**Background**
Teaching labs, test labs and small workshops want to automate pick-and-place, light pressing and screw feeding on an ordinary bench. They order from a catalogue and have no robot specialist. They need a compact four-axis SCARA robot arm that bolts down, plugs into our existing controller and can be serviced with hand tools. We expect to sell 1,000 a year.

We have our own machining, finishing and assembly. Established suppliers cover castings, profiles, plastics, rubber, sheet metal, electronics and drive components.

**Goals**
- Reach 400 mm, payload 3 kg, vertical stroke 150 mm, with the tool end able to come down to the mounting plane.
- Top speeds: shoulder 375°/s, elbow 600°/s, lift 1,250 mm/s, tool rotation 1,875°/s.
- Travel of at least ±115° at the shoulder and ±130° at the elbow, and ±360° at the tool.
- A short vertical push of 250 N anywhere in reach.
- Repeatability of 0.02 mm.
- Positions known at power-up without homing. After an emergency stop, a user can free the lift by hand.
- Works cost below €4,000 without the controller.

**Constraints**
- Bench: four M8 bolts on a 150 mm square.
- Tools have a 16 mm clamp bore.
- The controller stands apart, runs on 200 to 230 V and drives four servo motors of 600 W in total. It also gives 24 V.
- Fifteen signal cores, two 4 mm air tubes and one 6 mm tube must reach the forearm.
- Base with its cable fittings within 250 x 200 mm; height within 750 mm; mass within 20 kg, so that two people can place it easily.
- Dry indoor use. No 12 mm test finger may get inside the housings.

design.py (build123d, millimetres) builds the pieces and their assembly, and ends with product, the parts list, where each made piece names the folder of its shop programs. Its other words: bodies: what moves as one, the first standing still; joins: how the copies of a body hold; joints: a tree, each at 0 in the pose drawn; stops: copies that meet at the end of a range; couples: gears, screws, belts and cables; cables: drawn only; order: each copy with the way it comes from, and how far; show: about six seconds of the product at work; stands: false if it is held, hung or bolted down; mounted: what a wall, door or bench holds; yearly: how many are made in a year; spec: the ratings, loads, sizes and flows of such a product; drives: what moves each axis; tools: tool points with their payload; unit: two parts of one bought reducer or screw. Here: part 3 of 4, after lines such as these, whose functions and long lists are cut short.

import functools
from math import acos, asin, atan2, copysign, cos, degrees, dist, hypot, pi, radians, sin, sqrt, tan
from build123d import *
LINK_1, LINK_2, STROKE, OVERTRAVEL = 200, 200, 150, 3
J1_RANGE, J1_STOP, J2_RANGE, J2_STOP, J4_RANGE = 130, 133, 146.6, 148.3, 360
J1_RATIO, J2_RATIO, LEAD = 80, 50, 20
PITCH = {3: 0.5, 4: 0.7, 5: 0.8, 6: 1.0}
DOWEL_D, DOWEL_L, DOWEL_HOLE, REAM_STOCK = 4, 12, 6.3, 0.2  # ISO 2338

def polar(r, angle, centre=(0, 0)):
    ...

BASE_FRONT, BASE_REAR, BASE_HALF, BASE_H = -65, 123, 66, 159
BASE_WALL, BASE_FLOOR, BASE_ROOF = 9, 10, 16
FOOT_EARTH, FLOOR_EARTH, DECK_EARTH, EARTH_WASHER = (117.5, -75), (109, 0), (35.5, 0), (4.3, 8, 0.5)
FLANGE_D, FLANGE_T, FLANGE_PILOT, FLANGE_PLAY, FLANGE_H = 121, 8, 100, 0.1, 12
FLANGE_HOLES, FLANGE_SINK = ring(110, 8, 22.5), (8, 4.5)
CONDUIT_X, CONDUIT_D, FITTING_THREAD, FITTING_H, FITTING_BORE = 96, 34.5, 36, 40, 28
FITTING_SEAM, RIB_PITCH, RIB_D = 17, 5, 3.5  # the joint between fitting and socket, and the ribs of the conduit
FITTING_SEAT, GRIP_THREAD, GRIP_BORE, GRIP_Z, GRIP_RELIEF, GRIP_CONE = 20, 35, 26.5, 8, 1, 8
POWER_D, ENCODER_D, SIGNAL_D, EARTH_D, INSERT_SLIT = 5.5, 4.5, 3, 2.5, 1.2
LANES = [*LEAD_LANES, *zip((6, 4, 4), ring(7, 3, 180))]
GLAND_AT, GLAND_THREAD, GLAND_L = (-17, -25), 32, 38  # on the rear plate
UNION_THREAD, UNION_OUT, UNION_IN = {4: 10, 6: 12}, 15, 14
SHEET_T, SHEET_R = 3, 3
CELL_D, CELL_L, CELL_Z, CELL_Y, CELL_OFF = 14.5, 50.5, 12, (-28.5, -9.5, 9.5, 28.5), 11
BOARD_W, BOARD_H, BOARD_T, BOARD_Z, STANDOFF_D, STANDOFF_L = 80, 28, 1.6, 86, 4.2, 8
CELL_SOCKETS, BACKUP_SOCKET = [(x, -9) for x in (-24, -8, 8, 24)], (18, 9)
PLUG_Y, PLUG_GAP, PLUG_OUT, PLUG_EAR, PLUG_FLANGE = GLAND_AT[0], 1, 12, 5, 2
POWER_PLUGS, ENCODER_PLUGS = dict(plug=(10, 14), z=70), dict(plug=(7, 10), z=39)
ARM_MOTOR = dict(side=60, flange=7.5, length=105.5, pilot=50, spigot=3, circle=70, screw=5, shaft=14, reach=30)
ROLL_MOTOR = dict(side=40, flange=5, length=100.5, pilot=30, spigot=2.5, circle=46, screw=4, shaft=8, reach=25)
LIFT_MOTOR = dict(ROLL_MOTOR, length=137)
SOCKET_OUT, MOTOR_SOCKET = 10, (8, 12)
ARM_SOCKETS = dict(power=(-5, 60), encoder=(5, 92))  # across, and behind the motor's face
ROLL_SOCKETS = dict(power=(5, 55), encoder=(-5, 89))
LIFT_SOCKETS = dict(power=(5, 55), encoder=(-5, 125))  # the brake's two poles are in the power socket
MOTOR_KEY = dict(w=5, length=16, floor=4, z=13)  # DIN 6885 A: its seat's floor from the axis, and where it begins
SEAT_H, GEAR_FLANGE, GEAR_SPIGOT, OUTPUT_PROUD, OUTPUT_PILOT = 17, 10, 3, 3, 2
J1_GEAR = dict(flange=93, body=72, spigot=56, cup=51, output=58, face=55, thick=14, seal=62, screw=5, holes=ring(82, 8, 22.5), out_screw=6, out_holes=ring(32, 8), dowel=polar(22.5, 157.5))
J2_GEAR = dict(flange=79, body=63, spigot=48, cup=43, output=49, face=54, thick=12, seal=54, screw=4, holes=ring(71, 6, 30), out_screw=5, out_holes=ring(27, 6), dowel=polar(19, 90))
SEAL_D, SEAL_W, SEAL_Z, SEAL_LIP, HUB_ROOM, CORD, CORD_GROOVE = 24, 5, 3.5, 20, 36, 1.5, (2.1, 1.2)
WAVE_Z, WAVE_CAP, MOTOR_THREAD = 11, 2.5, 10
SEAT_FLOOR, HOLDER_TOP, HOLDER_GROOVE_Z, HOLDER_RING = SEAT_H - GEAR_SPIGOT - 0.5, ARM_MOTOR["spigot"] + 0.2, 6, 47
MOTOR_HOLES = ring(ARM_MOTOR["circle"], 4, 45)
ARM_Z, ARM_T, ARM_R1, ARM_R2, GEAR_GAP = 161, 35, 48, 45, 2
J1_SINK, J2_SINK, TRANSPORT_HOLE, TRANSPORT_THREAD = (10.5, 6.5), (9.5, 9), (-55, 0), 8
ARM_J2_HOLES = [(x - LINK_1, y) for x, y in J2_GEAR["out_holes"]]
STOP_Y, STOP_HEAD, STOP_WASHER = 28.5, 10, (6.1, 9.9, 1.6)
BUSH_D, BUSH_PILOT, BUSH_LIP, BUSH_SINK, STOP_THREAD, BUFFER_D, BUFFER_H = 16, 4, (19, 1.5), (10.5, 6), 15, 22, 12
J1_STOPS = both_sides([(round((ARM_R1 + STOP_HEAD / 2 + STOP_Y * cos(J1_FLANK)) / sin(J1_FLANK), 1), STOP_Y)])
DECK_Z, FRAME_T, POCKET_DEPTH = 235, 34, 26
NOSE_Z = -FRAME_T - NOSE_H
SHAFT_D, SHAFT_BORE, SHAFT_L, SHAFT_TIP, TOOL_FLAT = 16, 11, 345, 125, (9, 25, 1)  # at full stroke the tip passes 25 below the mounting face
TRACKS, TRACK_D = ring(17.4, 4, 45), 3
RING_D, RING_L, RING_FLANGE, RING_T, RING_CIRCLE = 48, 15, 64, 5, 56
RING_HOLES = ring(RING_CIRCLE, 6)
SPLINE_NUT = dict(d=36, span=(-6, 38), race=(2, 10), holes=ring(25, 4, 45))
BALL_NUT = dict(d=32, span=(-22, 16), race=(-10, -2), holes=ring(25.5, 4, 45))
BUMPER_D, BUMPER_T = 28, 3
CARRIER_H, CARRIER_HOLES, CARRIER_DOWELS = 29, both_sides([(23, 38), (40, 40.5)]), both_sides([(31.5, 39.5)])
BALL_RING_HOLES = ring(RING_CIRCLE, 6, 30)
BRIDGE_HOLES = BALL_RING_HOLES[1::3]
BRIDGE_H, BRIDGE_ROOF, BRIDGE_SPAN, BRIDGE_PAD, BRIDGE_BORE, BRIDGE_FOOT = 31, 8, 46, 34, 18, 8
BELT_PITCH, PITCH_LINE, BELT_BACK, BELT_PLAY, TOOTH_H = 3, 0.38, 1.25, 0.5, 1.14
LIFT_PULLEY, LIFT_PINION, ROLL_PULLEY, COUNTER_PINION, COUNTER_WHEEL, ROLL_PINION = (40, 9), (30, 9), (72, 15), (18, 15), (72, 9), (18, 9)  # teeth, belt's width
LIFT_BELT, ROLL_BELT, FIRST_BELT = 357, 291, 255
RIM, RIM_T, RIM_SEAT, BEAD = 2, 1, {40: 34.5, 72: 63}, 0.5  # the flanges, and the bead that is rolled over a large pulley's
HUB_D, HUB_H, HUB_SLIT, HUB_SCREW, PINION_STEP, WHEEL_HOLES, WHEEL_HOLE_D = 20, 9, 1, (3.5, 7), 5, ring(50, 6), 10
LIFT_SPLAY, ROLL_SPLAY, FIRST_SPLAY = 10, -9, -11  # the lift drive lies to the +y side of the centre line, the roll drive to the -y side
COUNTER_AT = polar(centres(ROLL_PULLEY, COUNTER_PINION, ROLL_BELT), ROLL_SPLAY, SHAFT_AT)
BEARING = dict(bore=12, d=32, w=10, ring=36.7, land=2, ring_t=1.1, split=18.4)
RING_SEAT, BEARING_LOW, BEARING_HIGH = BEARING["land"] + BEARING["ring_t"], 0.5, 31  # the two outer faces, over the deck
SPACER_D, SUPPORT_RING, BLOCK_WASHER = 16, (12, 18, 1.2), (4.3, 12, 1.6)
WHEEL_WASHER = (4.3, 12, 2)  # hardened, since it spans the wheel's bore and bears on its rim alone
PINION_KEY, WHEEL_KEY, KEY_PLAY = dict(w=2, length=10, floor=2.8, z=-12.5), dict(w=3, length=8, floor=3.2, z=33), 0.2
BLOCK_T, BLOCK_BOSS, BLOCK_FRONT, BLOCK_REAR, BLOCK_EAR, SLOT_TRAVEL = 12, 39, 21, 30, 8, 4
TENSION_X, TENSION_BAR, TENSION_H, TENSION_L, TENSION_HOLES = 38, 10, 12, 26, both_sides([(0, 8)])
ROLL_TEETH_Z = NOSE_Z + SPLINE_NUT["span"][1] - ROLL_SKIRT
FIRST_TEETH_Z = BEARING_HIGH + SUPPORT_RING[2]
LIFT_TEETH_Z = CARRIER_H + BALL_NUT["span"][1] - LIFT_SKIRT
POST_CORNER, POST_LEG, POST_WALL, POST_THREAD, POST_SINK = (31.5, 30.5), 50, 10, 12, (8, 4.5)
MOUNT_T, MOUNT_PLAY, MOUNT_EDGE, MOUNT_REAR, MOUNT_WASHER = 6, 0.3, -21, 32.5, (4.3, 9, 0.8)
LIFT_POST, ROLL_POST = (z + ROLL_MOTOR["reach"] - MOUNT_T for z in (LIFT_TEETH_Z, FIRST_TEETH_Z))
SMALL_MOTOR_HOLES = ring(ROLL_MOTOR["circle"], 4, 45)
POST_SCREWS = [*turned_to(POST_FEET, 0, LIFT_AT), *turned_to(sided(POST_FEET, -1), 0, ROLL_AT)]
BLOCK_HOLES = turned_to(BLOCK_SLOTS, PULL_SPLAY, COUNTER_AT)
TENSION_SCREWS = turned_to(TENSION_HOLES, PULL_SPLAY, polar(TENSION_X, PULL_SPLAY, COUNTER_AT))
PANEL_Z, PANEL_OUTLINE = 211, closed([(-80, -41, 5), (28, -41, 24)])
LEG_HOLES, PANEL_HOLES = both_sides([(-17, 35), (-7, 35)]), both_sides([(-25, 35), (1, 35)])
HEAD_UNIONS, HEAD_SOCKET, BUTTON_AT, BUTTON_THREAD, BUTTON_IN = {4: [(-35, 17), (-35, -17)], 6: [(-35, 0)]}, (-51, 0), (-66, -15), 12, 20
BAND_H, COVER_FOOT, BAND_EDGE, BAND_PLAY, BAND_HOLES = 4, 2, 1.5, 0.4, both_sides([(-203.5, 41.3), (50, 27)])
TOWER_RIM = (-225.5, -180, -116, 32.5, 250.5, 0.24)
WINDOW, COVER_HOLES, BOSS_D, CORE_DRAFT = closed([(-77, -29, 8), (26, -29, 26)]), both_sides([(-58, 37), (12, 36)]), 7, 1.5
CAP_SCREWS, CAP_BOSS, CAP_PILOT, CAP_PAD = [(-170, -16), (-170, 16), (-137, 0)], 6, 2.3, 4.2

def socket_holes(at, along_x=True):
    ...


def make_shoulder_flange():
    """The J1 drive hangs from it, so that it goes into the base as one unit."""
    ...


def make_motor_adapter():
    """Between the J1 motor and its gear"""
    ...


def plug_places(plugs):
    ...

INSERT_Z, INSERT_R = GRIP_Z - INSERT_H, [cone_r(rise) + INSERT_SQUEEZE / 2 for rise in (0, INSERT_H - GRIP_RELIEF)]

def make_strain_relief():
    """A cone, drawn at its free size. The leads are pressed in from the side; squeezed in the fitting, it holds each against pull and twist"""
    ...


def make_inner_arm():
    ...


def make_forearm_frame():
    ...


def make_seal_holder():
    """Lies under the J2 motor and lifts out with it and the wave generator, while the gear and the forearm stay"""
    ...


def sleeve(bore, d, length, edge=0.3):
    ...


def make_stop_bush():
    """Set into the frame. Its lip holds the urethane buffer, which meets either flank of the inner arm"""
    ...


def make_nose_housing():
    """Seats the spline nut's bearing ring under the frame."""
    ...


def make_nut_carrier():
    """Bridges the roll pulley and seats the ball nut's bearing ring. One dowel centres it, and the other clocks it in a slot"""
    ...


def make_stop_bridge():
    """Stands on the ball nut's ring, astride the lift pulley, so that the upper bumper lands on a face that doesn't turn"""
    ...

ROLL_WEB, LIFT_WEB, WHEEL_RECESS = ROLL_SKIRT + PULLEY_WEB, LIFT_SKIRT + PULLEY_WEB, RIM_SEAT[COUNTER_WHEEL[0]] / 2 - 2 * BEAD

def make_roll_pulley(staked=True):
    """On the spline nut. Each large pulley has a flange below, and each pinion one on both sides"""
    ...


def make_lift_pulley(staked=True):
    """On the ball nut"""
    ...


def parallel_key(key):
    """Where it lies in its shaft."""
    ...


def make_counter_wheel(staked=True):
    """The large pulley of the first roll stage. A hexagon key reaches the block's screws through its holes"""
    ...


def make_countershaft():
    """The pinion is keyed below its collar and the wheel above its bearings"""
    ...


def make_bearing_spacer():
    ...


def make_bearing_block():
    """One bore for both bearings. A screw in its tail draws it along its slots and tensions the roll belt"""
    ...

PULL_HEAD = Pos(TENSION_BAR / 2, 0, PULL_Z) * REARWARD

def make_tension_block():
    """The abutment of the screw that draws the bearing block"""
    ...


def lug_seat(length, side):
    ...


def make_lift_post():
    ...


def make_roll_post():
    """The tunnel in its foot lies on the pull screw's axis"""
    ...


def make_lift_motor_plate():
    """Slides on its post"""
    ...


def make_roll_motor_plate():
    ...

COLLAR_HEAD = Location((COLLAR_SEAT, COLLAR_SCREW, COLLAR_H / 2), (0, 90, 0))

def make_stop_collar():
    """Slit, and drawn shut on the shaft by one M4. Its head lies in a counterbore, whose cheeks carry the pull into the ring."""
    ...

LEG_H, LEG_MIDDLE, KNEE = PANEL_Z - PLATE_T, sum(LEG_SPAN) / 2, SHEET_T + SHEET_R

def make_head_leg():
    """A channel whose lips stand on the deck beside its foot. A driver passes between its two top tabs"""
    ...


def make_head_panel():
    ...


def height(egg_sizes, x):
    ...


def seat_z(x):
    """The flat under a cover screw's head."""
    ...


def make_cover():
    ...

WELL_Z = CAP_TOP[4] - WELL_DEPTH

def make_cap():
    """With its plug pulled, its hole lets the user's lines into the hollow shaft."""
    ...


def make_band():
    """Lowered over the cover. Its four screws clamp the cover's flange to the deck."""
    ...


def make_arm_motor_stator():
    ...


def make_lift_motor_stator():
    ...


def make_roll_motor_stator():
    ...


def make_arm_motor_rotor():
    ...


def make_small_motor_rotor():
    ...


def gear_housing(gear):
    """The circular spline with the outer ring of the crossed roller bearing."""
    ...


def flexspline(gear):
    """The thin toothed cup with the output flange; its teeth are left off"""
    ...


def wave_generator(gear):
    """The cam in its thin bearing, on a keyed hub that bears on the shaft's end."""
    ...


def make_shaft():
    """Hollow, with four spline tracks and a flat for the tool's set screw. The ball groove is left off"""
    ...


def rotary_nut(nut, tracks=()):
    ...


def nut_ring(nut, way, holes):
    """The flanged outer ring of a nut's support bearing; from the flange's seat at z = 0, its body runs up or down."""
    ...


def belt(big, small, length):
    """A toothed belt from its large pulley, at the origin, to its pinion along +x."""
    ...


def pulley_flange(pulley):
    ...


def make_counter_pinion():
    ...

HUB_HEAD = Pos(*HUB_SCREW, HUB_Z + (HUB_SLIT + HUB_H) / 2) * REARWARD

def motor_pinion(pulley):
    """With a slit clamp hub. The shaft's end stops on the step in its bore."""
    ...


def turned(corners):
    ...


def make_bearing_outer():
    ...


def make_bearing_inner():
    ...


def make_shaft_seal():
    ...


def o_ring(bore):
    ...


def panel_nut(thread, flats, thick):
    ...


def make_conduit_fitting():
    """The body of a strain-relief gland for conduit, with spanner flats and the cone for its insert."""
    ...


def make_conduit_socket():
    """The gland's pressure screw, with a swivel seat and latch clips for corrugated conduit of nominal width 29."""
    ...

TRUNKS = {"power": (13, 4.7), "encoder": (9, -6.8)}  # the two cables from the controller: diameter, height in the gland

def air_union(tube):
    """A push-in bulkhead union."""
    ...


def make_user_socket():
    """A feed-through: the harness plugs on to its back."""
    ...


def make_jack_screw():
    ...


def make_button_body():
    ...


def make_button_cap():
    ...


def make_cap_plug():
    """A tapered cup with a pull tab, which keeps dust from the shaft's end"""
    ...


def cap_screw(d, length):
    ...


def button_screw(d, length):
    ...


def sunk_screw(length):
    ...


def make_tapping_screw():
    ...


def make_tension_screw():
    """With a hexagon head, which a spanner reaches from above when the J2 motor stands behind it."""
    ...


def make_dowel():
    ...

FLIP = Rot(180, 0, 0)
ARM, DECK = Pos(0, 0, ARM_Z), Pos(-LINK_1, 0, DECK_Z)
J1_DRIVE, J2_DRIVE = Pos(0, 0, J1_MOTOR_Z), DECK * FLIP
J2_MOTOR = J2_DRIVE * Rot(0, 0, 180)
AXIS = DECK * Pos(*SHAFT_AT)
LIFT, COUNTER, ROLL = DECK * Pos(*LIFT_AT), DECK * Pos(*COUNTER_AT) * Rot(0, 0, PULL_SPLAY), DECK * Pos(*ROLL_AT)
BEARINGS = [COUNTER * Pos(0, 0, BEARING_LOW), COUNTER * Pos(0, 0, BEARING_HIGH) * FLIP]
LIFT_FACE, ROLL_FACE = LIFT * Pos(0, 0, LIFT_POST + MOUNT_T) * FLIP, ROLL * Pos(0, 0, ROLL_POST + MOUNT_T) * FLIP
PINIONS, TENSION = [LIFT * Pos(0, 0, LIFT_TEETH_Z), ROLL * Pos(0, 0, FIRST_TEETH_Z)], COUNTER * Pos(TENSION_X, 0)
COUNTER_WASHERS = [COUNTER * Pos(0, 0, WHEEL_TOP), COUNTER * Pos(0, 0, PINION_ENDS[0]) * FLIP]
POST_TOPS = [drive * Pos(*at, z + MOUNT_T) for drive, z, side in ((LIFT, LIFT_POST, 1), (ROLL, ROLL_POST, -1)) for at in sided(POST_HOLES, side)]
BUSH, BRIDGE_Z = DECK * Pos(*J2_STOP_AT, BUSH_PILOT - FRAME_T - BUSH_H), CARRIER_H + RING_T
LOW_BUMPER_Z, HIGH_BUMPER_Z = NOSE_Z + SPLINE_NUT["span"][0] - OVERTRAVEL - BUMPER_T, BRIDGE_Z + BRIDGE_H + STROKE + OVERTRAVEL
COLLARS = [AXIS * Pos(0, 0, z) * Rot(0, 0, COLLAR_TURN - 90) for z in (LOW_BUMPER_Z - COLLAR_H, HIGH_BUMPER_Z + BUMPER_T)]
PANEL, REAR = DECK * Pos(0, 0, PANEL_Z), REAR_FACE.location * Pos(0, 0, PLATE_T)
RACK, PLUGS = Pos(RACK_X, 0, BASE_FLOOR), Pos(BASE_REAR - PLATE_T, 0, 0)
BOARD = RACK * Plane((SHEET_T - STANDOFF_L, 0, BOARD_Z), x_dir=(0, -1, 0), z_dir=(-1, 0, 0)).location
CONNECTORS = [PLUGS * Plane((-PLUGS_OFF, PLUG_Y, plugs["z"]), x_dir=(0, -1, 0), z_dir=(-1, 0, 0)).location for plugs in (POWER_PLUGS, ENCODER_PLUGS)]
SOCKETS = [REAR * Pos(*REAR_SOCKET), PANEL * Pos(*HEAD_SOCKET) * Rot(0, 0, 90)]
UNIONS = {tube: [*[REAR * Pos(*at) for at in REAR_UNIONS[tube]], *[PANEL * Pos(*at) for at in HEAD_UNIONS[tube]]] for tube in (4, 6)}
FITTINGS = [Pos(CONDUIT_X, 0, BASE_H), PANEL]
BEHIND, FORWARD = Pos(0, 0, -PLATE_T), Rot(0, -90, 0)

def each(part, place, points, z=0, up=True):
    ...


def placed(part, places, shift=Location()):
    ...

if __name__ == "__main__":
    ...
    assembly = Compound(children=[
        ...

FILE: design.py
        *each(turned(sleeve(*STOP_WASHER, 0)), Location(), J1_STOPS, BASE_H),  # Stop washer
        *each(cap_screw(6, 12), Location(), J1_STOPS, BASE_H + STOP_WASHER[2]),  # Stop screw
        *placed(make_conduit_fitting(), FITTINGS),  # Conduit fitting
        *placed(make_strain_relief(), [FITTINGS[0], FITTINGS[1] * Rot(0, 0, 180)], Pos(0, 0, INSERT_Z)),  # Strain relief
        *placed(make_conduit_socket(), FITTINGS),  # Conduit socket
        # J1 and J2
        Pos(0, 0, BASE_H - FLANGE_H) * make_shoulder_flange(),  # Shoulder flange-1
        *each(cap_screw(4, 12), Location(), FLANGE_HOLES, BASE_H - FLANGE_SINK[1]),  # Flange screw
        J1_DRIVE * make_motor_adapter(),  # Motor adapter-1
        *placed(make_arm_motor_stator(), [J1_DRIVE, J2_MOTOR]),  # Arm motor stator
        *placed(make_arm_motor_rotor(), [J1_DRIVE, J2_DRIVE]),  # Arm motor rotor
        *each(cap_screw(5, 16), J1_DRIVE, MOTOR_HOLES, -ARM_MOTOR["flange"], False),  # Arm motor screw
        *each(cap_screw(5, 16), J2_DRIVE, MOTOR_HOLES, -ARM_MOTOR["flange"], False),  # Arm motor screw
        J2_DRIVE * make_seal_holder(),  # Seal holder-1
        J2_DRIVE * Pos(0, 0, HOLDER_GROOVE_Z + CORD_GROOVE[0] / 2) * o_ring(HOLDER_RING),  # Holder O-ring-1
        *placed(make_shaft_seal(), [J1_DRIVE, J2_DRIVE], Pos(0, 0, SEAL_Z)),  # Shaft seal
        *placed(parallel_key(MOTOR_KEY), [J1_DRIVE, J2_DRIVE]),  # Key
        *placed(turned(sleeve(4.3, 9, 0.8, 0)), [J1_DRIVE, J2_DRIVE], Pos(0, 0, ARM_MOTOR["reach"] + WAVE_CAP)),  # End washer
        *placed(cap_screw(4, 12), [J1_DRIVE, J2_DRIVE], Pos(0, 0, ARM_MOTOR["reach"] + WAVE_CAP + 0.8)),  # End screw
        J1_DRIVE * gear_housing(J1_GEAR),  # J1 circular spline-1
        J1_DRIVE * flexspline(J1_GEAR),  # J1 flexspline-1
        J1_DRIVE * wave_generator(J1_GEAR),  # J1 wave generator-1
        J1_DRIVE * Pos(0, 0, SEAT_H + CORD_GROOVE[1] / 2) * o_ring(J1_GEAR["seal"]),  # J1 O-ring-1
        *each(cap_screw(5, 35), J1_DRIVE, J1_GEAR["holes"], 0, False),  # J1 gear screw
        J2_DRIVE * gear_housing(J2_GEAR),  # J2 circular spline-1
        J2_DRIVE * flexspline(J2_GEAR),  # J2 flexspline-1
        J2_DRIVE * wave_generator(J2_GEAR),  # J2 wave generator-1
        J2_DRIVE * Pos(0, 0, SEAT_H + CORD_GROOVE[1] / 2) * o_ring(J2_GEAR["seal"]),  # J2 O-ring-1
        *each(cap_screw(4, 20), J2_DRIVE, J2_GEAR["holes"], SEAT_H + GEAR_FLANGE),  # J2 gear screw
        ARM * make_inner_arm(),  # Inner arm-1
        *placed(make_dowel(), [drive * Pos(*gear["dowel"], gear["face"] - DOWEL_L / 2) for drive, gear in ((J1_DRIVE, J1_GEAR), (J2_DRIVE, J2_GEAR))]),  # Gear dowel
        *each(cap_screw(6, 25), ARM, J1_GEAR["out_holes"], ARM_T - J1_SINK[1]),  # J1 output screw
        *each(cap_screw(5, 20), ARM, ARM_J2_HOLES, J2_SINK[1], False),  # J2 output screw
        # Forearm
        DECK * make_forearm_frame(),  # Forearm frame-1
        BUSH * make_stop_bush(),  # Stop bush-1
        BUSH * Pos(0, 0, BUSH_LIP[1]) * turned(sleeve(BUSH_D - 0.2, BUFFER_D, BUFFER_H, 0)),  # Stop buffer-1
        BUSH * Pos(0, 0, BUSH_SINK[1]) * FLIP * cap_screw(6, 25),  # Bush screw-1
        AXIS * Pos(0, 0, NOSE_Z) * make_nose_housing(),  # Nose housing-1
        AXIS * Pos(0, 0, NOSE_Z) * nut_ring(SPLINE_NUT, 1, RING_HOLES),  # Spline nut ring-1
        AXIS * Pos(0, 0, NOSE_Z) * rotary_nut(SPLINE_NUT, TRACKS),  # Spline nut-1
        *each(cap_screw(4, 30), AXIS, RING_HOLES, NOSE_Z - RING_T, False),  # Nose screw
        AXIS * make_nut_carrier(),  # Nut carrier-1
        *each(make_dowel(), AXIS, CARRIER_DOWELS, -DOWEL_L / 2),  # Carrier dowel
        *each(cap_screw(4, 35), AXIS, CARRIER_HOLES, CARRIER_H),  # Carrier screw
        AXIS * Pos(0, 0, CARRIER_H) * nut_ring(BALL_NUT, -1, BALL_RING_HOLES),  # Ball nut ring-1
        AXIS * Pos(0, 0, CARRIER_H) * rotary_nut(BALL_NUT),  # Ball nut-1
        *each(cap_screw(4, 12), AXIS, [at for at in BALL_RING_HOLES if at not in BRIDGE_HOLES], BRIDGE_Z),  # Ring screw
        AXIS * Pos(0, 0, BRIDGE_Z) * make_stop_bridge(),  # Stop bridge-1
        *each(cap_screw(4, 45), AXIS, BRIDGE_HOLES, BRIDGE_Z + BRIDGE_H),  # Bridge screw
        AXIS * Pos(0, 0, SHAFT_TIP - DECK_Z) * make_shaft(),  # Shaft-1
        *placed(turned(sleeve(SHAFT_D - 0.2, BUMPER_D, BUMPER_T, 0)), [AXIS * Pos(0, 0, z) for z in (LOW_BUMPER_Z, HIGH_BUMPER_Z)]),  # Bumper
        *placed(make_stop_collar(), COLLARS),  # Stop collar
        *placed(cap_screw(4, 12), COLLARS, COLLAR_HEAD),  # Collar screw
        # Lift and roll drives
        AXIS * Pos(0, 0, ROLL_TEETH_Z) * make_roll_pulley(),  # Roll pulley-1

        *each(cap_screw(3, 12), AXIS, SPLINE_NUT["holes"], ROLL_TEETH_Z + ROLL_WEB),  # Pulley screw
        AXIS * Pos(0, 0, LIFT_TEETH_Z) * make_lift_pulley(),  # Lift pulley-1
        *each(cap_screw(3, 12), AXIS, BALL_NUT["holes"], LIFT_TEETH_Z + LIFT_WEB),  # Pulley screw
        *placed(pulley_flange(ROLL_PULLEY), [AXIS * Pos(0, 0, ROLL_TEETH_Z), COUNTER * Pos(0, 0, FIRST_TEETH_Z)], Pos(0, 0, -RIM_T)),  # Roll flange
        AXIS * Pos(0, 0, LIFT_TEETH_Z - RIM_T) * pulley_flange(LIFT_PULLEY),  # Lift flange-1
        AXIS * Pos(0, 0, ROLL_TEETH_Z + BELT_PLAY) * Rot(0, 0, ROLL_SPLAY) * belt(ROLL_PULLEY, COUNTER_PINION, ROLL_BELT),  # Roll belt-1
        DECK * Pos(*COUNTER_AT, FIRST_TEETH_Z + BELT_PLAY) * Rot(0, 0, FIRST_SPLAY) * belt(COUNTER_WHEEL, ROLL_PINION, FIRST_BELT),  # First roll belt-1
        AXIS * Pos(0, 0, LIFT_TEETH_Z + BELT_PLAY) * Rot(0, 0, LIFT_SPLAY) * belt(LIFT_PULLEY, LIFT_PINION, LIFT_BELT),  # Lift belt-1
        COUNTER * make_bearing_block(),  # Bearing block-1
        *each(turned(sleeve(*BLOCK_WASHER, 0)), DECK, BLOCK_HOLES, BLOCK_T),  # Block washer
        *each(cap_screw(4, 20), DECK, BLOCK_HOLES, BLOCK_T + BLOCK_WASHER[2]),  # Block screw
        TENSION * make_tension_block(),  # Tension block-1
        *each(cap_screw(4, 20), DECK, TENSION_SCREWS, TENSION_H),  # Block screw
        TENSION * PULL_HEAD * cap_screw(4, 20),  # Pull screw-1
        *placed(make_bearing_outer(), BEARINGS),  # Bearing outer ring
        *placed(make_bearing_inner(), BEARINGS),  # Bearing inner ring
        BEARINGS[0] * Pos(0, 0, BEARING["w"]) * make_bearing_spacer(),  # Bearing spacer-1
        COUNTER * make_countershaft(),  # Countershaft-1
        COUNTER * parallel_key(PINION_KEY),  # Pinion key-1
        COUNTER * Pos(0, 0, ROLL_TEETH_Z) * make_counter_pinion(),  # Counter pinion-1
        COUNTER * Pos(0, 0, BEARING_HIGH) * turned(sleeve(*SUPPORT_RING, 0)),  # Support ring-1
        COUNTER * parallel_key(WHEEL_KEY),  # Wheel key-1
        COUNTER * Pos(0, 0, FIRST_TEETH_Z) * make_counter_wheel(),  # Counter wheel-1
        *placed(turned(sleeve(*WHEEL_WASHER, 0)), COUNTER_WASHERS),  # Wheel washer
        COUNTER_WASHERS[0] * Pos(0, 0, WHEEL_WASHER[2]) * cap_screw(4, 10),  # Wheel screw-1
        COUNTER_WASHERS[1] * Pos(0, 0, WHEEL_WASHER[2]) * button_screw(4, 8),  # Pinion screw-1
        LIFT * make_lift_post(),  # Lift post-1
        ROLL * make_roll_post(),  # Roll post-1
        *each(cap_screw(4, 40), DECK, POST_SCREWS, POST_SINK[1] - FRAME_T, False),  # Post foot screw
        LIFT * Pos(0, 0, LIFT_POST) * make_lift_motor_plate(),  # Lift motor plate-1
        ROLL * Pos(0, 0, ROLL_POST) * make_roll_motor_plate(),  # Roll motor plate-1
        *placed(turned(sleeve(*MOUNT_WASHER, 0)), POST_TOPS),  # Post washer
        *placed(cap_screw(4, 16), POST_TOPS, Pos(0, 0, MOUNT_WASHER[2])),  # Post screw
        *placed(make_tension_screw(), [LIFT * lug_seat(LIFT_POST, 1), ROLL * lug_seat(ROLL_POST, -1)]),  # Tension screw
        LIFT_FACE * make_lift_motor_stator(),  # Lift motor stator-1
        ROLL_FACE * make_roll_motor_stator(),  # Roll motor stator-1
        LIFT_FACE * make_small_motor_rotor(),  # Lift motor rotor-1
        ROLL_FACE * make_small_motor_rotor(),  # Roll motor rotor-1
        *each(cap_screw(4, 10), LIFT_FACE, SMALL_MOTOR_HOLES, -ROLL_MOTOR["flange"], False),  # Small motor screw
        *each(cap_screw(4, 10), ROLL_FACE, SMALL_MOTOR_HOLES, -ROLL_MOTOR["flange"], False),  # Small motor screw
        PINIONS[0] * motor_pinion(LIFT_PINION),  # Lift pinion-1
        PINIONS[1] * motor_pinion(ROLL_PINION),  # Roll pinion-1
        *placed(cap_screw(3, 10), PINIONS, HUB_HEAD),  # Hub screw
        # Head and covers
        *placed(make_head_leg(), [DECK, DECK * Pos(2 * LEG_MIDDLE, 0) * Rot(0, 0, 180)]),  # Head leg
        *each(cap_screw(4, 10), DECK, LEG_HOLES, SHEET_T),  # Leg screw
        PANEL * BEHIND * make_head_panel(),  # Head panel-1
        *each(sunk_screw(6), PANEL, PANEL_HOLES),  # Panel screw
        PANEL * BEHIND * panel_nut(FITTING_THREAD, 42, 5),  # Fitting nut-1
        *placed(air_union(4), UNIONS[4]),  # Small air union
        *placed(air_union(6), UNIONS[6]),  # Large air union
        *placed(panel_nut(UNION_THREAD[4], 12, 3), UNIONS[4], BEHIND),  # Small panel nut
        *placed(panel_nut(UNION_THREAD[6], 14, 3), [*UNIONS[6], PANEL * Pos(*BUTTON_AT)], BEHIND),  # Large panel nut
        *placed(make_user_socket(), SOCKETS),  # User socket
        *placed(make_jack_screw(), [socket * Pos(*at, 1) for socket in SOCKETS for at in socket_holes((0, 0))]),  # Jack screw
        PANEL * Pos(*BUTTON_AT) * make_button_body(),  # Brake button body-1
        PANEL * Pos(*BUTTON_AT) * make_button_cap(),  # Brake button cap-1
        DECK * make_band(),  # Band-1
        *each(button_screw(3, 10), DECK, BAND_HOLES, BAND_H),  # Band screw
        DECK * make_cover(),  # Cover-1
        *placed(button_screw(3, 10), [DECK * Pos(x, y, seat_z(x)) for x, y in COVER_HOLES]),  # Cover screw
        DECK * make_cap(),  # Cap-1
        AXIS * Pos(0, 0, WELL_Z) * make_cap_plug(),  # Cap plug-1
        *placed(make_tapping_screw(), [DECK * Pos(x, y, height(TOWER_RIM, x) - CAP_PAD) * FLIP for x, y in CAP_SCREWS]),  # Cap screw
    ])


# ================================================================ Cables

def point(place, *xyz):
    return [round(v, 2) for v in (place * Pos(*xyz)).position]


def way(place, *xyz):
    return [round(b - a, 3) for a, b in zip((place * Pos(0, 0, 0)).position, (place * Pos(*xyz)).position)]


UP, DOWN, FRONT, BACK, NEAR, FAR = [0, 0, 1], [0, 0, -1], [-1, 0, 0], [1, 0, 0], [0, -1, 0], [0, 1, 0]
HEAD_Z, CONDUIT_END = DECK_Z + PANEL_Z, FITTING_SEAT + 0.5
# The conduit's centre line: body, x, z, heading. It lands on the J2 axis, where its fitting swivels.
ARCH = [("base", CONDUIT_X, BASE_H + CONDUIT_END, 90), ("base", CONDUIT_X, BASE_H + FITTING_H, 90), ("base", 108, 280, 80), ("base", 121, 400, 90), ("base", 88, 522, 120),
        ("arm", -53, 620, 180), ("arm", -166, 564, 238), ("arm", -LINK_1, HEAD_Z + FITTING_H, 270), ("arm", -LINK_1, HEAD_Z + CONDUIT_END, 270)]


def along_conduit(lane=(0, 0)):
    return [[body, [round(x + lane[0] * sin(radians(a)), 2), round(lane[1], 2), round(z - lane[0] * cos(radians(a)), 2)], [round(cos(radians(a)), 3), 0, round(sin(radians(a)), 3)]] for body, x, z, a in ARCH]


def bends(body, d, *corners):
    """A lead's way from corner to corner, turning with a radius of three diameters."""
    points = [Vector(*corner) for corner in corners]
    ways = [(b - a).normalized() for a, b in zip(points, points[1:])]
    stations = [(points[0], ways[0])]
    for corner, before, after in zip(points[1:], ways, ways[1:]):
        reach = 3 * d * tan(radians(before.get_angle(after)) / 2)
        stations += [(corner - before * reach, before), (corner + after * reach, after)]
    return [[body, [round(v, 2) for v in at], [round(v, 3) for v in heading]] for at, heading in (*stations, (points[-1], ways[-1]))]


def cable(d, colour, through):
    return {"d": d, "finish": f"{colour} plastic", "through": through}


def plug(k, place, side=1, dy=0, dz=0):
    """The outlet of one of the six plugs on the power (0) or the encoder (1) connector: the harness's side (1) or the controller's (-1)."""
    across, up = plug_places((POWER_PLUGS, ENCODER_PLUGS)[k])[place]
    return point(CONNECTORS[k], across - dy, up + dz, side * PLUG_OUT)


def motor_socket(place, motor, socket, dx=0, dy=0, dz=0):
    """The middle of a face of a motor's socket."""
    return point(place, motor["side"] / 2 + SOCKET_OUT / 2 * (1 + dx), socket[0] + dy * MOTOR_SOCKET[0] / 2, -socket[1] + dz * MOTOR_SOCKET[1] / 2)


# The service loops in the base: forward from the rear plate to a first x, through the corners, and into line with the far end at a last z (y for the J1 motor).
# With the plate PLATE_PULL away, its plugs stand 29 mm outside the base, and every line has 20 mm or more to spare
LOOPS = {"J1 power": (32, (36, 30, 119), (36, 45, 104), (39, 55, 84), 3), "J1 encoder": (40, (31, 44, 75), (21, 53, 65), (10, 52, 42), 18),
         "J2 power": (35, (35, -1, 105), 116), "J2 encoder": (34, (37, 9, 46), (55, 24, 74), 139),
         "J3 power": (35, (32, -24, 107), 123), "J3 encoder": (39, (37, -38, 67), (49, -35, 87), 114),
         "J4 power": (35, (35, -48, 101), 134), "J4 encoder": (39, (33, -44, 56), (71, -32, 107), 133),
         "brake": (37, (31, -39, 91), 129), "forearm earth": (38, (46, -41, 98), 139), "base earth": (44, (44, 4, 46), (57, 9, 20), 21),
         "user": (105, (58, 47, 78), (39, 41, 103), 133), "air 1": (50, (42, 44, 78), 135), "air 2": (57, (43, 21, 70), 135), "air 3": (51, (34, 9, 89), 135)}
RISE_Z = BASE_H - BASE_ROOF + 2  # from here the lines run plumb into the fitting


def service_loop(name, d, start, end, axis=2):
    first, *corners, last = LOOPS[name]
    return bends("base", d, start, (first, *start[1:]), *corners, [last if k == axis else v for k, v in enumerate(end)], end)


def harness(name, lane, colour, start, leave, *corners):
    """Through its loop and up the conduit, where it twists with J2, and in the head down to the height leave, from where it makes for its socket."""
    d, (out, y) = LANES[lane]
    head = bends("forearm", d, (-LINK_1 - out, y, HEAD_Z + FITTING_H), (-LINK_1 - out, y, DECK_Z + leave), *corners)
    return cable(d, colour, [*service_loop(name, d, start, (CONDUIT_X + out, y, RISE_Z)), *along_conduit((out, y))[1:-2], *head])


def ribs(body):
    """The conduit's ribs, along the stretch of it that keeps its shape on that body."""
    stations = [(Vector(*at), Vector(*heading)) for on, at, heading in along_conduit() if on == body]
    spine = Wire([Edge.make_bezier(a, a + u * (b - a).length / 3, b - v * (b - a).length / 3, b) for (a, u), (b, v) in zip(stations, stations[1:])])
    count, through = 4 * round(spine.length / RIB_PITCH), []
    for k in range(count + 1):
        at, heading = spine @ (k / count), spine % (k / count)
        out = Vector(FAR).rotate(Axis((0, 0, 0), heading), 90 * k)
        through.append([body, [round(v, 2) for v in at + out * (CONDUIT_D - RIB_D) / 2], [round(v, 3) for v in heading.cross(out)]])
    return cable(RIB_D, "black", through)


def entering(end, turn):
    """The last two corners of a line that turns at that height over the deck and runs plumb into its socket."""
    return (*end[:2], DECK_Z + turn), end


def j1_lead(name, d, colour, start):
    return cable(d, colour, service_loop(f"J1 {name}", d, start, motor_socket(J1_DRIVE, ARM_MOTOR, ARM_SOCKETS[name], dy=1), axis=1))


# Each of the controller's cables is stripped just inside the gland. Its cores go on in a twisted tail to each plug
JACKET_IN, TAIL_RUN, TAIL_PLACES = 15, 7, (30, 90, 150, -30, -90, -150)
POWER_TAIL, ENCODER_TAIL = (4, 4.2), (2.5, 2.8)  # diameter, and distance from the cable's axis


def jacket_end(offset):
    return point(REAR, GLAND_AT[0], GLAND_AT[1] + offset, -JACKET_IN)


def trunk(d, offset):
    x, y, z = point(REAR, GLAND_AT[0], GLAND_AT[1] + offset, GLAND_L)
    return cable(d, "black", [["base", [x + 95, y, z - 10], [-1, 0, 0.2]], ["base", [x, y, z], FRONT], ["base", jacket_end(offset), FRONT]])


def tail(k, place, colour, d, r):
    (x, *axis), end = jacket_end(list(TRUNKS.values())[k][1]), plug(k, place, -1)
    at = polar(r, TAIL_PLACES[place], axis)
    return cable(d, colour, bends("base", d, (x, *at), (x - TAIL_RUN, *at), (end[0] + TAIL_RUN, *end[1:]), end))


def bond(dz, *corners):
    """From the controller's earth plug, which stays in when the rear plate is taken off."""
    start = plug(0, EARTH_PLUG, -1, 3, dz)
    return cable(EARTH_D, "yellow", bends("base", EARTH_D, start, (start[0] + 10, *start[1:]), *corners))


def cell_lead(y, socket):
    x, _, z = top = point(RACK, -CELL_OFF, y, CELL_Z + CELL_L)
    return cable(1.5, "red", [["base", top, UP], ["base", [x - 6, (y - socket[0]) / 2, z + 9], UP], ["base", point(BOARD, *socket, BOARD_T + 4), BACK]])


# The header's poles run straight through. Behind it, a twisted pair leads from the backup plug to the two battery poles of each encoder's plug
JUMPER_D, JUMPER_POLES = 1.5, (2, -3)  # the battery poles in an encoder's plug: across, and up
JUMPERS = {0: (1, 5), 1: (3, 5), 2: (-1, 9), 4: (-3, 5)}  # by the encoder's place: height in the backup plug, and how far the loop stands off


def jumper(place, dz, reach):
    ends = plug(1, BACKUP_PLUG, -1, -JUMPER_POLES[0], dz), plug(1, place, -1, *JUMPER_POLES)
    return cable(JUMPER_D, "red", bends("base", JUMPER_D, ends[0], *[(x + reach, y, z) for x, y, z in ends], ends[1]))


EARTH_PLUG, BACKUP_PLUG = 3, 5
BACKUP, BACKUP_SIDE, BACKUP_FOLD = plug(1, BACKUP_PLUG), -50, 54  # the backup lead lies folded along the side wall
BACKUP_END, EARTH_TOP = point(BOARD, *BACKUP_SOCKET, BOARD_T + 4), EARTH_WASHER[2] + 2.2
BUTTON_POLES, BRAKE_POLES = [point(PANEL * Pos(*BUTTON_AT), x, 0, -BUTTON_IN) for x in (2, -2.5)], motor_socket(LIFT_FACE, LIFT_MOTOR, LIFT_SOCKETS["power"], dx=1)

# ================================================================ Product


def made(folder, material, finish, **more):
    return {"folder": folder, "material": material, "finish": finish, **more}


def bought(name, material, finish, grams, **more):
    return {"bought": name, "material": material, "finish": finish, "grams": grams, **more}


def thread(male, d, start, end, points=((0, 0),), pitch=None):
    return [{"male": male, "d": d, "pitch": pitch or PITCH[d], "from": [x, y, start], "to": [x, y, end]} for x, y in points]


def copies(name, last, first=1):
    return [f"{name}-{k}" for k in range(first, last + 1)]


def put(names, source=None, travel=None):
    step = {"put": names if isinstance(names, list) else [names]}
    return {**step, "from": source, "travel": travel} if source else step


def group(name, *steps):
    return {"group": name, "steps": list(steps)}


def hinge(name, on, moves, place, limit=None):
    return {"name": name, "type": "hinge", "on": on, "moves": moves, "at": point(place, 0, 0, 0), "axis": UP, **({"range": [-limit, limit]} if limit else {})}


def pulley_name(pulley, more):
    return f"timing pulley {pulley[0]}-3GT-{pulley[1]} with two flanges, bore 8 {more}"


def gear_pieces(joint, gear, name, grams):
    return {f"{joint} circular spline": bought(name, "steel", "steel", grams[0]),
            f"{joint} flexspline": bought(name, "steel", "steel", grams[1], threads=thread(False, gear["out_screw"], gear["face"], gear["face"] - gear["thick"] + 1, gear["out_holes"])),
            f"{joint} wave generator": bought(name, "steel", "steel", grams[2]),
            f"{joint} O-ring": {"bought": f"ORING {gear['seal']}x{CORD}", "material": "rubber NBR"}}


def wave_steps(k, out, back):
    """Seal, motor and wave generator of J1 or J2; out is the way that the motor's shaft points."""
    return [put(f"Shaft seal-{k}", back, 20), put([f"Arm motor stator-{k}", f"Arm motor rotor-{k}"], back, 40), {"put": [f"Key-{k}"], "path": [[5, 0, 0], [0, 0, 30 * out[2]]]},
            put(f"J{k} wave generator-1", out, 40), put(f"End washer-{k}", out, 20), put(f"End screw-{k}", out, 30)]


def gear_steps(k, out):
    """The dowel is pressed into the loose gear, while an anvil reaches the back of its output flange through the empty cup."""
    return [group(f"J{k} gear", put([f"J{k} circular spline-1", f"J{k} flexspline-1"]), put(f"Gear dowel-{k}", out, 20)), put(f"J{k} O-ring-1", out, 40), put(f"@J{k} gear", out, 40)]


def hang_belt(name, splay, slack):
    """Its wide end goes over the pinion's flange, and it is drawn forward into the teeth."""
    return {"put": [name], "path": [[*polar(slack, splay), 0], [0, 0, -40]]}


def motor_steps(axis, k, belt_step):
    return group(f"{axis.lower()} drive", put(f"{axis} motor plate-1"), put([f"{axis} motor stator-1", f"{axis} motor rotor-1"], UP, 40), put(copies("Small motor screw", 4 * k, 4 * k - 3), UP, 150),
                 put(f"{axis} pinion-1", DOWN, 40), put(f"Hub screw-{k}", BACK, 40), belt_step)


def flanging(pulley, flange):
    return group(pulley.lower(), put(flange), put(f"{pulley}-1", UP, 20))


ALU, SILVER, BLUE, ZINC, DARK = "aluminium 6061-T6", "aluminium", "#0f6cb6 plastic", "zinc steel", "blackened steel"
MOTOR_200, MOTOR_100 = "AC servo motor 200 W 0.64 N m 5000 rpm 220 V, 60 flange, absolute encoder", "AC servo motor 100 W 0.32 N m 5000 rpm 220 V, 40 flange, absolute encoder"
MOTOR_BRAKED, BALL_SCREW = MOTOR_100 + ", peak 0.95 N m, holding brake 24 V", f"ball screw spline 1620 x {SHAFT_L}, hollow, with its matched rotary ball nut and spline nut in their support bearings"
SNAP_BEARING, BUTTON = "ball bearing 6201ZZNR C3 12x32x10 with snap ring", "push button 12 mm, momentary changeover, 24 V 1 A"
HUB_THREAD = [{"male": False, "d": 3, "pitch": PITCH[3], "from": point(HUB_HEAD, 0, 0, -HUB_SCREW[0] - HUB_SLIT / 2), "to": point(HUB_HEAD, 0, 0, -HUB_SCREW[0] - sqrt(HUB_D**2 / 4 - HUB_SCREW[1] ** 2))}]
# Screws in the joints and drives are of grade 10.9, set with medium threadlocker: 1.8 N m for M3, 4 for M4, 8 for M5 and 13 for M6. Those that tension a belt are only run up.
SCREWS = {"Table washer": "ISO7089 M8", "Earth screw": "ISO7380 M4x8", "Plate screw": "ISO10642 M3x8", "Standoff": "STANDOFF M3x8", "Board screw": "ISO7380 M3x6", "Bracket screw": "ISO7380 M3x6",
          "Clip screw": "ISO7380 M3x4", "Connector screw": "ISO7380 M3x5", "Floor screw": "ISO7380 M3x10", "Stop screw": "ISO4762 M6x12", "Flange screw": "ISO4762 M4x12", "Arm motor screw": "ISO4762 M5x16",
          "End washer": "ISO7089 M4", "End screw": "ISO4762 M4x12", "J1 gear screw": "ISO4762 M5x35", "J2 gear screw": "ISO4762 M4x20", "Gear dowel": "ISO2338 4x12", "J1 output screw": "ISO4762 M6x25",
          "J2 output screw": "ISO4762 M5x20", "Bush screw": "ISO4762 M6x25", "Nose screw": "ISO4762 M4x30", "Carrier dowel": "ISO2338 4x12", "Carrier screw": "ISO4762 M4x35", "Ring screw": "ISO4762 M4x12",
          "Bridge screw": "ISO4762 M4x45", "Collar screw": "ISO4762 M4x12", "Pulley screw": "ISO4762 M3x12", "Block screw": "ISO4762 M4x20", "Pull screw": "ISO4762 M4x20", "Wheel screw": "ISO4762 M4x10",
          "Pinion screw": "ISO7380 M4x8", "Post foot screw": "ISO4762 M4x40", "Post washer": "ISO7089 M4", "Post screw": "ISO4762 M4x16", "Tension screw": "ISO4017 M3x12",
          "Small motor screw": "ISO4762 M4x10", "Hub screw": "ISO4762 M3x10", "Leg screw": "ISO4762 M4x10", "Panel screw": "ISO10642 M3x6", "Band screw": "ISO7380 M3x10", "Cover screw": "ISO7380 M3x10",
          "Cap screw": "TAPPING 2.9x13", "Earth stud": "STUD M4x10", "Earth nut": "ISO4032 M4"}

product = {
    "name": "Four-axis SCARA robot, 400 mm, 3 kg",
    "yearly": 1000,
    "pieces": {
        "Base body": made("base_body", "aluminium 6063-T6", SILVER),
        "Side strip": made("side_strip", "aluminium 6063-T6", "#0a8fb0 paint"),
        "Front plate": made("front_plate", "aluminium 5052-H32", SILVER),
        "Rear plate": made("rear_plate", "aluminium 5052-H32", SILVER),
        "Battery rack": made("battery_rack", "steel DC01", ZINC),
        "Battery board": made("battery_board", "FR4", "green plastic"),
        "Plug bracket": made("plug_bracket", "steel DC01", ZINC),
        "Strain relief": made("strain_relief", "TPE", "black rubber"),
        "Shoulder flange": made("shoulder_flange", ALU, SILVER),
        "Motor adapter": made("motor_adapter", ALU, SILVER),
        "Inner arm": made("inner_arm", ALU, SILVER),
        "Forearm frame": made("forearm_frame", ALU, SILVER),
        "Seal holder": made("seal_holder", ALU, SILVER),
        "Stop bush": made("stop_bush", "free-cutting steel 11SMnPb30", DARK),
        "Nose housing": made("nose_housing", ALU, SILVER),
        "Nut carrier": made("nut_carrier", ALU, SILVER),
        "Stop collar": made("stop_collar", "steel C45", DARK),
        "Stop bridge": made("stop_bridge", ALU, SILVER),
        "Roll pulley": made("roll_pulley", ALU, SILVER, set=True),
        "Lift pulley": made("lift_pulley", ALU, SILVER, set=True),
        "Counter wheel": made("counter_wheel", ALU, SILVER, set=True),
        "Countershaft": made("countershaft", "steel C45", DARK),
        "Bearing spacer": made("bearing_spacer", "free-cutting steel 11SMnPb30", DARK),
        "Bearing block": made("bearing_block", ALU, SILVER),
        "Tension block": made("tension_block", "mild steel S235", ZINC),
        "Lift post": made("lift_post", ALU, SILVER),
        "Roll post": made("roll_post", ALU, SILVER),
        "Lift motor plate": made("lift_motor_plate", ALU, SILVER),
        "Roll motor plate": made("roll_motor_plate", ALU, SILVER),
        "Head leg": made("head_leg", "mild steel S235", ZINC),
        "Head panel": made("head_panel", "steel DC01", ZINC),
        "Band": made("band", "ABS", BLUE),
        "Cover": made("cover", "ABS", "white plastic"),
        "Cap": made("cap", "ABS", BLUE),
        "Arm motor stator": bought(MOTOR_200, "aluminium", "black paint", 900),
        "Arm motor rotor": bought(MOTOR_200, "steel", "steel", 300, threads=thread(False, 4, ARM_MOTOR["reach"], ARM_MOTOR["reach"] - 12)),
        "Lift motor stator": bought(MOTOR_BRAKED, "aluminium", "black paint", 680),
        "Lift motor rotor": bought(MOTOR_BRAKED, "steel", "steel", 120),
        "Roll motor stator": bought(MOTOR_100, "aluminium", "black paint", 390),
        "Roll motor rotor": bought(MOTOR_100, "steel", "steel", 110),
        **gear_pieces("J1", J1_GEAR, "strain wave reducer size 20, 80:1, with crossed roller bearing", (560, 300, 120)),
        **gear_pieces("J2", J2_GEAR, "strain wave reducer size 17, 50:1, with crossed roller bearing", (400, 190, 90)),
        "Shaft seal": bought("radial shaft seal 14x24x5", "rubber NBR", "black rubber", 3),
        "Holder O-ring": {"bought": f"ORING {HOLDER_RING}x{CORD}", "material": "rubber NBR"},
        **{name: bought("parallel key DIN 6885 A {w}x{w}x{length}".format(**key), "steel", "steel", grams) for name, key, grams in (("Key", MOTOR_KEY, 3), ("Pinion key", PINION_KEY, 0.3), ("Wheel key", WHEEL_KEY, 0.5))},
        "Earth washer": bought("serrated lock washer DIN 6798 A 4.3, pressed flat", "spring steel", ZINC, 0.2),
        "Stop washer": bought("spring washer DIN 7980 6, pressed flat", "spring steel", ZINC, 0.6),
        "Wheel washer": bought("hardened washer {}x{}x{}, 45 HRC".format(*WHEEL_WASHER), "steel", DARK, 1.5),
        "Block washer": bought("heavy washer DIN 7349, {}x{}x{}".format(*BLOCK_WASHER), "steel", ZINC, 1.2),
        "Support ring": bought("support ring DIN 988 S 12x18x1.2", "steel", "steel", 1.3),
        "Shaft": bought(BALL_SCREW, "steel", "chrome", 270),
        "Ball nut": bought(BALL_SCREW, "steel", "steel", 190, threads=thread(False, 3, BALL_NUT["span"][1], BALL_NUT["span"][1] - 8, BALL_NUT["holes"])),
        "Ball nut ring": bought(BALL_SCREW, "steel", "steel", 180),
        "Spline nut": bought(BALL_SCREW, "steel", "steel", 280, threads=thread(False, 3, SPLINE_NUT["span"][1], SPLINE_NUT["span"][1] - 8, SPLINE_NUT["holes"])),
        "Spline nut ring": bought(BALL_SCREW, "steel", "steel", 150),
        "Bumper": bought("urethane bumper washer 28x3, tight on a 16 mm shaft", "TPU", "black rubber", 1.5),
        "Stop buffer": bought(f"urethane spring sleeve {BUFFER_D}x{BUSH_D}x{BUFFER_H}, 90 Shore A", "TPU", "black rubber", 2.6),
        "Lift belt": bought(f"toothed belt {LIFT_BELT}-3GT-{LIFT_PULLEY[1]}", "rubber", "black rubber", 8),
        "Roll belt": bought(f"toothed belt {ROLL_BELT}-3GT-{ROLL_PULLEY[1]}", "rubber", "black rubber", 11),
        "First roll belt": bought(f"toothed belt {FIRST_BELT}-3GT-{COUNTER_WHEEL[1]}", "rubber", "black rubber", 6),
        "Lift pinion": bought(pulley_name(LIFT_PINION, "stepped, with clamp hub"), "aluminium", SILVER, 24, threads=HUB_THREAD),
        "Roll pinion": bought(pulley_name(ROLL_PINION, "stepped, with clamp hub"), "aluminium", SILVER, 11, threads=HUB_THREAD),
        "Counter pinion": bought(pulley_name(COUNTER_PINION, "with keyway"), "steel", DARK, 21),
        "Roll flange": bought("flange for a 3GT pulley of 72 teeth", "aluminium", SILVER, 2.6),
        "Lift flange": bought("flange for a 3GT pulley of 40 teeth", "aluminium", SILVER, 1.2),
        "Bearing outer ring": bought(SNAP_BEARING, "steel", "steel", 27),
        "Bearing inner ring": bought(SNAP_BEARING, "steel", "steel", 12),
        "Conduit fitting": bought("strain-relief gland body M36x1.5 for conduit NW29", "PA6", "black plastic", 16,
                                  threads=[*thread(True, FITTING_THREAD, 0, -12, pitch=1.5), *thread(False, GRIP_THREAD, FITTING_SEAM, GRIP_Z - GRIP_RELIEF, pitch=1.5)]),
        "Conduit socket": bought("swivel conduit socket NW29 with pressure screw M35x1.5", "PA6", "black plastic", 16, threads=thread(True, GRIP_THREAD, FITTING_SEAM, GRIP_Z, pitch=1.5)),
        "Fitting nut": bought("locknut M36x1.5", "PA6", "black plastic", 4, threads=thread(False, FITTING_THREAD, 0, -5, pitch=1.5)),
        "Cable gland": bought("cable gland M32x1.5 with two-hole insert", "PA6", "black plastic", 30, threads=thread(True, GLAND_THREAD, 0, -11, pitch=1.5)),
        "Gland nut": bought("locknut M32x1.5", "PA6", "black plastic", 3, threads=thread(False, GLAND_THREAD, 0, -5, pitch=1.5)),
        **{f"{size} air union": bought(f"push-in bulkhead union for {tube} mm tube, 10 bar", "brass", "chrome", 3 * tube, threads=thread(True, UNION_THREAD[tube], 0, -UNION_IN, pitch=1))
           for size, tube in (("Small", 4), ("Large", 6))},
        **{f"{size} panel nut": bought(f"panel nut M{d}x1", "brass", "chrome", 1.5, threads=thread(False, d, 0, -3, pitch=1)) for size, d in (("Small", 10), ("Large", 12))},
        "User socket": bought("D-sub feed-through socket, 15 poles, 1 A", "steel", "steel", 9),
        "Jack screw": bought("D-sub jack screw M3", "brass", "chrome", 1, threads=thread(True, 3, 0, -6)),
        "Brake button body": bought(BUTTON, "PA6", "black plastic", 5, threads=thread(True, BUTTON_THREAD, 0, -10, pitch=1)),
        "Brake button cap": bought(BUTTON, "PC", "#e0352b plastic", 1),
        "Connector": bought("feed-through header, pitch 5, 24 poles, 320 V 12 A, with coded plugs", "PBT-GF30 V0", "black plastic", 40),
        "Encoder connector": bought("feed-through header, pitch 2.5, 36 poles, 50 V 2 A, with coded plugs", "PBT-GF30 V0", "green plastic", 18),
        "Cap plug": bought("tapered rubber pull plug for a 27 mm hole, with centre tab", "rubber EPDM", "black rubber", 4),
        "Cell": bought("lithium cell ER14505 3.6 V 2.6 Ah, not rechargeable, with lead and plug", "steel", "#5a3d99 plastic", 18),
        "Cell clip": bought("spring clip for a 14.5 mm cell", "spring steel", "steel", 4, flexible=True),
        "Table bolt": bought("hexagon bolt M8, as far as it stands above the table", "steel", ZINC, 11),
        **{name: {"bought": size, "finish": ZINC} for name, size in SCREWS.items()},
    },
    "bodies": {
        "base": [],
        "arm": ["Inner arm-1", "J1 flexspline-1", "J2 flexspline-1", *copies("Gear dowel", 2), *copies("J1 output screw", 8), *copies("J2 output screw", 6)],
        "forearm": ["Forearm frame-1", "Arm motor stator-2", *copies("Arm motor screw", 8, 5), "Seal holder-1", "Holder O-ring-1", "Shaft seal-2", "J2 circular spline-1", "J2 O-ring-1", *copies("J2 gear screw", 6), "Stop bush-1", "Stop buffer-1", "Bush screw-1",
                    "Nose housing-1", "Spline nut ring-1", *copies("Nose screw", 6), "Nut carrier-1", *copies("Carrier dowel", 2), *copies("Carrier screw", 4), "Ball nut ring-1", *copies("Ring screw", 4), "Stop bridge-1", *copies("Bridge screw", 2),
                    "Roll belt-1", "First roll belt-1", "Lift belt-1", "Bearing block-1", *copies("Block washer", 4), *copies("Block screw", 6), "Tension block-1", "Pull screw-1", *copies("Bearing outer ring", 2),
                    "Lift post-1", "Roll post-1", *copies("Post foot screw", 6), "Lift motor plate-1", "Roll motor plate-1", *copies("Post washer", 6), *copies("Post screw", 6), *copies("Tension screw", 2),
                    "Lift motor stator-1", "Roll motor stator-1", *copies("Small motor screw", 8),
                    *copies("Head leg", 2), *copies("Leg screw", 4), "Head panel-1", *copies("Panel screw", 4), "Conduit fitting-2", "Strain relief-2", "Conduit socket-2", "Fitting nut-1", *copies("Small air union", 4, 3), "Large air union-2",
                    *copies("Small panel nut", 4, 3), *copies("Large panel nut", 3, 2), "User socket-2", *copies("Jack screw", 4, 3), "Brake button body-1", "Brake button cap-1",
                    "Band-1", *copies("Band screw", 4), "Cover-1", *copies("Cover screw", 4), "Cap-1", *copies("Cap screw", 3), "Cap plug-1", "Earth washer-3", "Earth screw-3"],
        "spline nut": ["Spline nut-1", "Roll pulley-1", "Roll flange-1", *copies("Pulley screw", 4)],
        "shaft": ["Shaft-1", *copies("Bumper", 2), *copies("Stop collar", 2), *copies("Collar screw", 2)],
        "ball nut": ["Ball nut-1", "Lift pulley-1", "Lift flange-1", *copies("Pulley screw", 8, 5)],
        "countershaft": ["Countershaft-1", *copies("Bearing inner ring", 2), "Bearing spacer-1", "Support ring-1", "Counter wheel-1", "Roll flange-2", "Wheel key-1", "Wheel screw-1",
                         "Counter pinion-1", "Pinion key-1", "Pinion screw-1", *copies("Wheel washer", 2)],
        **{f"J{k} rotor": [f"Arm motor rotor-{k}", f"Key-{k}", f"J{k} wave generator-1", f"End washer-{k}", f"End screw-{k}"] for k in (1, 2)},
        "J3 rotor": ["Lift motor rotor-1", "Lift pinion-1", "Hub screw-1"],
        "J4 rotor": ["Roll motor rotor-1", "Roll pinion-1", "Hub screw-2"],
    },

    # Bought dowels (m6), lip seals and self-clinching standoffs and studs have an oversize of their own, and are drawn at their nominal size
    "joins": [
        *[[strip, "Base body-1", "glue"] for strip in copies("Side strip", 2)],
        *[[standoff, "Battery rack-1", "press"] for standoff in copies("Standoff", 4)],
        ["Earth stud-1", "Rear plate-1", "press"],
        *[[f"Cell-{k}", f"Cell clip-{k}", "clamp"] for k in range(1, 5)],
        ["Shaft seal-1", "Motor adapter-1", "press"], ["Shaft seal-2", "Seal holder-1", "press"],
        *[[f"Gear dowel-{k}", f"J{k} flexspline-1", "press"] for k in (1, 2)],
        *[[dowel, "Forearm frame-1", "press"] for dowel in copies("Carrier dowel", 2)],
        ["Roll pulley-1", "Roll flange-1", "stake"], ["Counter wheel-1", "Roll flange-2", "stake"], ["Lift pulley-1", "Lift flange-1", "stake"],
        *[[f"{axis} pinion-1", f"{axis} motor rotor-1", "clamp"] for axis in ("Lift", "Roll")],
        ["Stop buffer-1", "Stop bush-1", "press"],
        *[[collar, "Shaft-1", "clamp"] for collar in copies("Stop collar", 2)],
        *[[f"Strain relief-{k}", f"Conduit fitting-{k}", "press"] for k in (1, 2)],
        ["Cap plug-1", "Cap-1", "press"],
        *[[bumper, "Shaft-1", "press"] for bumper in copies("Bumper", 2)],
    ],
    # Near J1's ends the controller limits J3's stroke, and narrows J2's range where the base or the conduit is in the way; each range is given with the others at 0
    "joints": [
        hinge("J1", "base", "arm", ARM, J1_RANGE),
        hinge("J2", "arm", "forearm", DECK * Pos(0, 0, -FRAME_T), J2_RANGE),
        hinge("J4", "forearm", "spline nut", AXIS * Pos(0, 0, NOSE_Z), J4_RANGE),
        {"name": "J3", "type": "slide", "on": "spline nut", "moves": "shaft", "at": point(AXIS, 0, 0, NOSE_Z), "axis": UP, "range": [-STROKE, 0]},
        hinge("J1 motor", "base", "J1 rotor", J1_DRIVE),
        hinge("J2 motor", "forearm", "J2 rotor", J2_DRIVE),
        hinge("ball nut", "forearm", "ball nut", AXIS * Pos(0, 0, CARRIER_H)),
        hinge("J3 motor", "forearm", "J3 rotor", LIFT_FACE),
        hinge("countershaft", "forearm", "countershaft", COUNTER * Pos(0, 0, BEARING_HIGH / 2)),
        hinge("J4 motor", "forearm", "J4 rotor", ROLL_FACE),
    ],
    "stops": [{"joint": "J3", "at": OVERTRAVEL, "between": ["Bumper-1", "Spline nut-1"]}, {"joint": "J3", "at": -STROKE - OVERTRAVEL, "between": ["Bumper-2", "Stop bridge-1"]}],
    "couples": [
        {"follows": "J1 motor", "drive": "J1", "ratio": -J1_RATIO, "between": ["J1 wave generator-1", "J1 flexspline-1"], "unit": True},
        {"follows": "J2 motor", "drive": "J2", "ratio": J2_RATIO, "between": ["J2 wave generator-1", "J2 flexspline-1"], "unit": True},
        # The controller also turns the ball nut once for each turn of J4, which keeps the height; here it follows J3 alone
        {"follows": "ball nut", "drive": "J3", "ratio": -360 / LEAD, "between": ["Ball nut-1", "Shaft-1"], "unit": True},
        {"follows": "J3 motor", "drive": "ball nut", "between": ["Lift pinion-1", "Lift pulley-1"], "belt": "Lift belt-1", "ratio": LIFT_PULLEY[0] / LIFT_PINION[0]},
        {"follows": "countershaft", "drive": "J4", "between": ["Counter pinion-1", "Roll pulley-1"], "belt": "Roll belt-1", "ratio": ROLL_PULLEY[0] / COUNTER_PINION[0]},
        {"follows": "J4 motor", "drive": "countershaft", "between": ["Roll pinion-1", "Counter wheel-1"], "belt": "First roll belt-1", "ratio": COUNTER_WHEEL[0] / ROLL_PINION[0]},
    ],
    # J4's peak is held to 9 N m: 262 N in the roll belt, which bears 300, and 73 N in the first belt, which bears 180.
    "drives": [
        {"joint": "J1", "by": ["Arm motor stator-1", "Arm motor rotor-1"], "rated": 38, "peak": 96, "speed": 375},
        {"joint": "J2", "by": ["Arm motor stator-2", "Arm motor rotor-2"], "rated": 21, "peak": 44, "speed": 600},
        {"joint": "J3", "by": ["Lift motor stator-1", "Lift motor rotor-1"], "rated": 100, "peak": 283, "speed": 1250, "brake": True, "with": "J4"},
        {"joint": "J4", "by": ["Roll motor stator-1", "Roll motor rotor-1"], "rated": 4.6, "peak": 9, "speed": 1875},
    ],
    "tools": [{"on": "Shaft-1", "at": [-LINK_1 - LINK_2, 0, SHAFT_TIP], "payload_kg": 3}],
    # Rails, from the separate controller (200 to 230 V, 5 A, behind its breaker), whose emergency stop takes the torque off all four drives and shorts their windings:
    #   220 V three-phase from a servo drive each, on 0.75 mm2 with earth: J1 and J2 1.6 A (4.7 A peak), J3 and J4 0.9 A (2.7 A peak)
    #   24 V 0.3 A from the brake output, through the head button's rest contact, to the J3 brake and the varistor across it
    #   24 V unswitched, fused at 1 A and live after an emergency stop, to the button's working contact; pressed, it takes the brake off the output and frees it
    #   5 V 0.2 A and a serial pair from each drive to its absolute encoder
    #   3.6 V 0.4 mA from the four cells in the base, each through a fuse and a diode on the battery board, through the encoder connector, and by a jumper behind it to each encoder's plug and memory
    #   earth from the power cable to each motor, and to a stud or screw of its own on the rear plate, the plug bracket, the base and the forearm; the inner arm is earthed through its gear screws
    #   the user's 15 cores (24 V, 1 A) and three air tubes (6 bar) run straight from the rear plate to the head panel
    "cables": [
        # The corrugated PA12 conduit. Its ribs are one helix on each leg, and are left off the span that bends with J1
        cable(CONDUIT_D - RIB_D, "black", along_conduit()), ribs("base"), ribs("arm"),
        *[trunk(*sizes) for sizes in TRUNKS.values()],
        *[tail(0, place, "black", *POWER_TAIL) for place in range(6) if place != EARTH_PLUG],
        tail(0, EARTH_PLUG, "yellow", EARTH_D, POWER_TAIL[1]),
        *[tail(1, place, "green", *ENCODER_TAIL) for place in (0, 1, 2, 4)],
        # Motor power: J1, J2, J3, J4
        j1_lead("power", POWER_D, "orange", plug(0, 0)),
        harness("J2 power", 4, "orange", plug(0, 1), 185, *entering(motor_socket(J2_MOTOR, ARM_MOTOR, ARM_SOCKETS["power"], dz=-1), 150)),
        harness("J3 power", 5, "orange", plug(0, 2), 185, *entering(motor_socket(LIFT_FACE, LIFT_MOTOR, LIFT_SOCKETS["power"], dz=-1), 145)),
        harness("J4 power", 2, "orange", plug(0, 5), 185, *entering(motor_socket(ROLL_FACE, ROLL_MOTOR, ROLL_SOCKETS["power"], dz=-1), 135)),
        # Encoders: J1, J2, J3, J4
        j1_lead("encoder", ENCODER_D, "green", plug(1, 0)),
        harness("J2 encoder", 8, "green", plug(1, 1), 150, *entering(motor_socket(J2_MOTOR, ARM_MOTOR, ARM_SOCKETS["encoder"], dz=-1), 116)),
        harness("J3 encoder", 6, "green", plug(1, 2), 160, *entering(motor_socket(LIFT_FACE, LIFT_MOTOR, LIFT_SOCKETS["encoder"], dz=1), 160)),
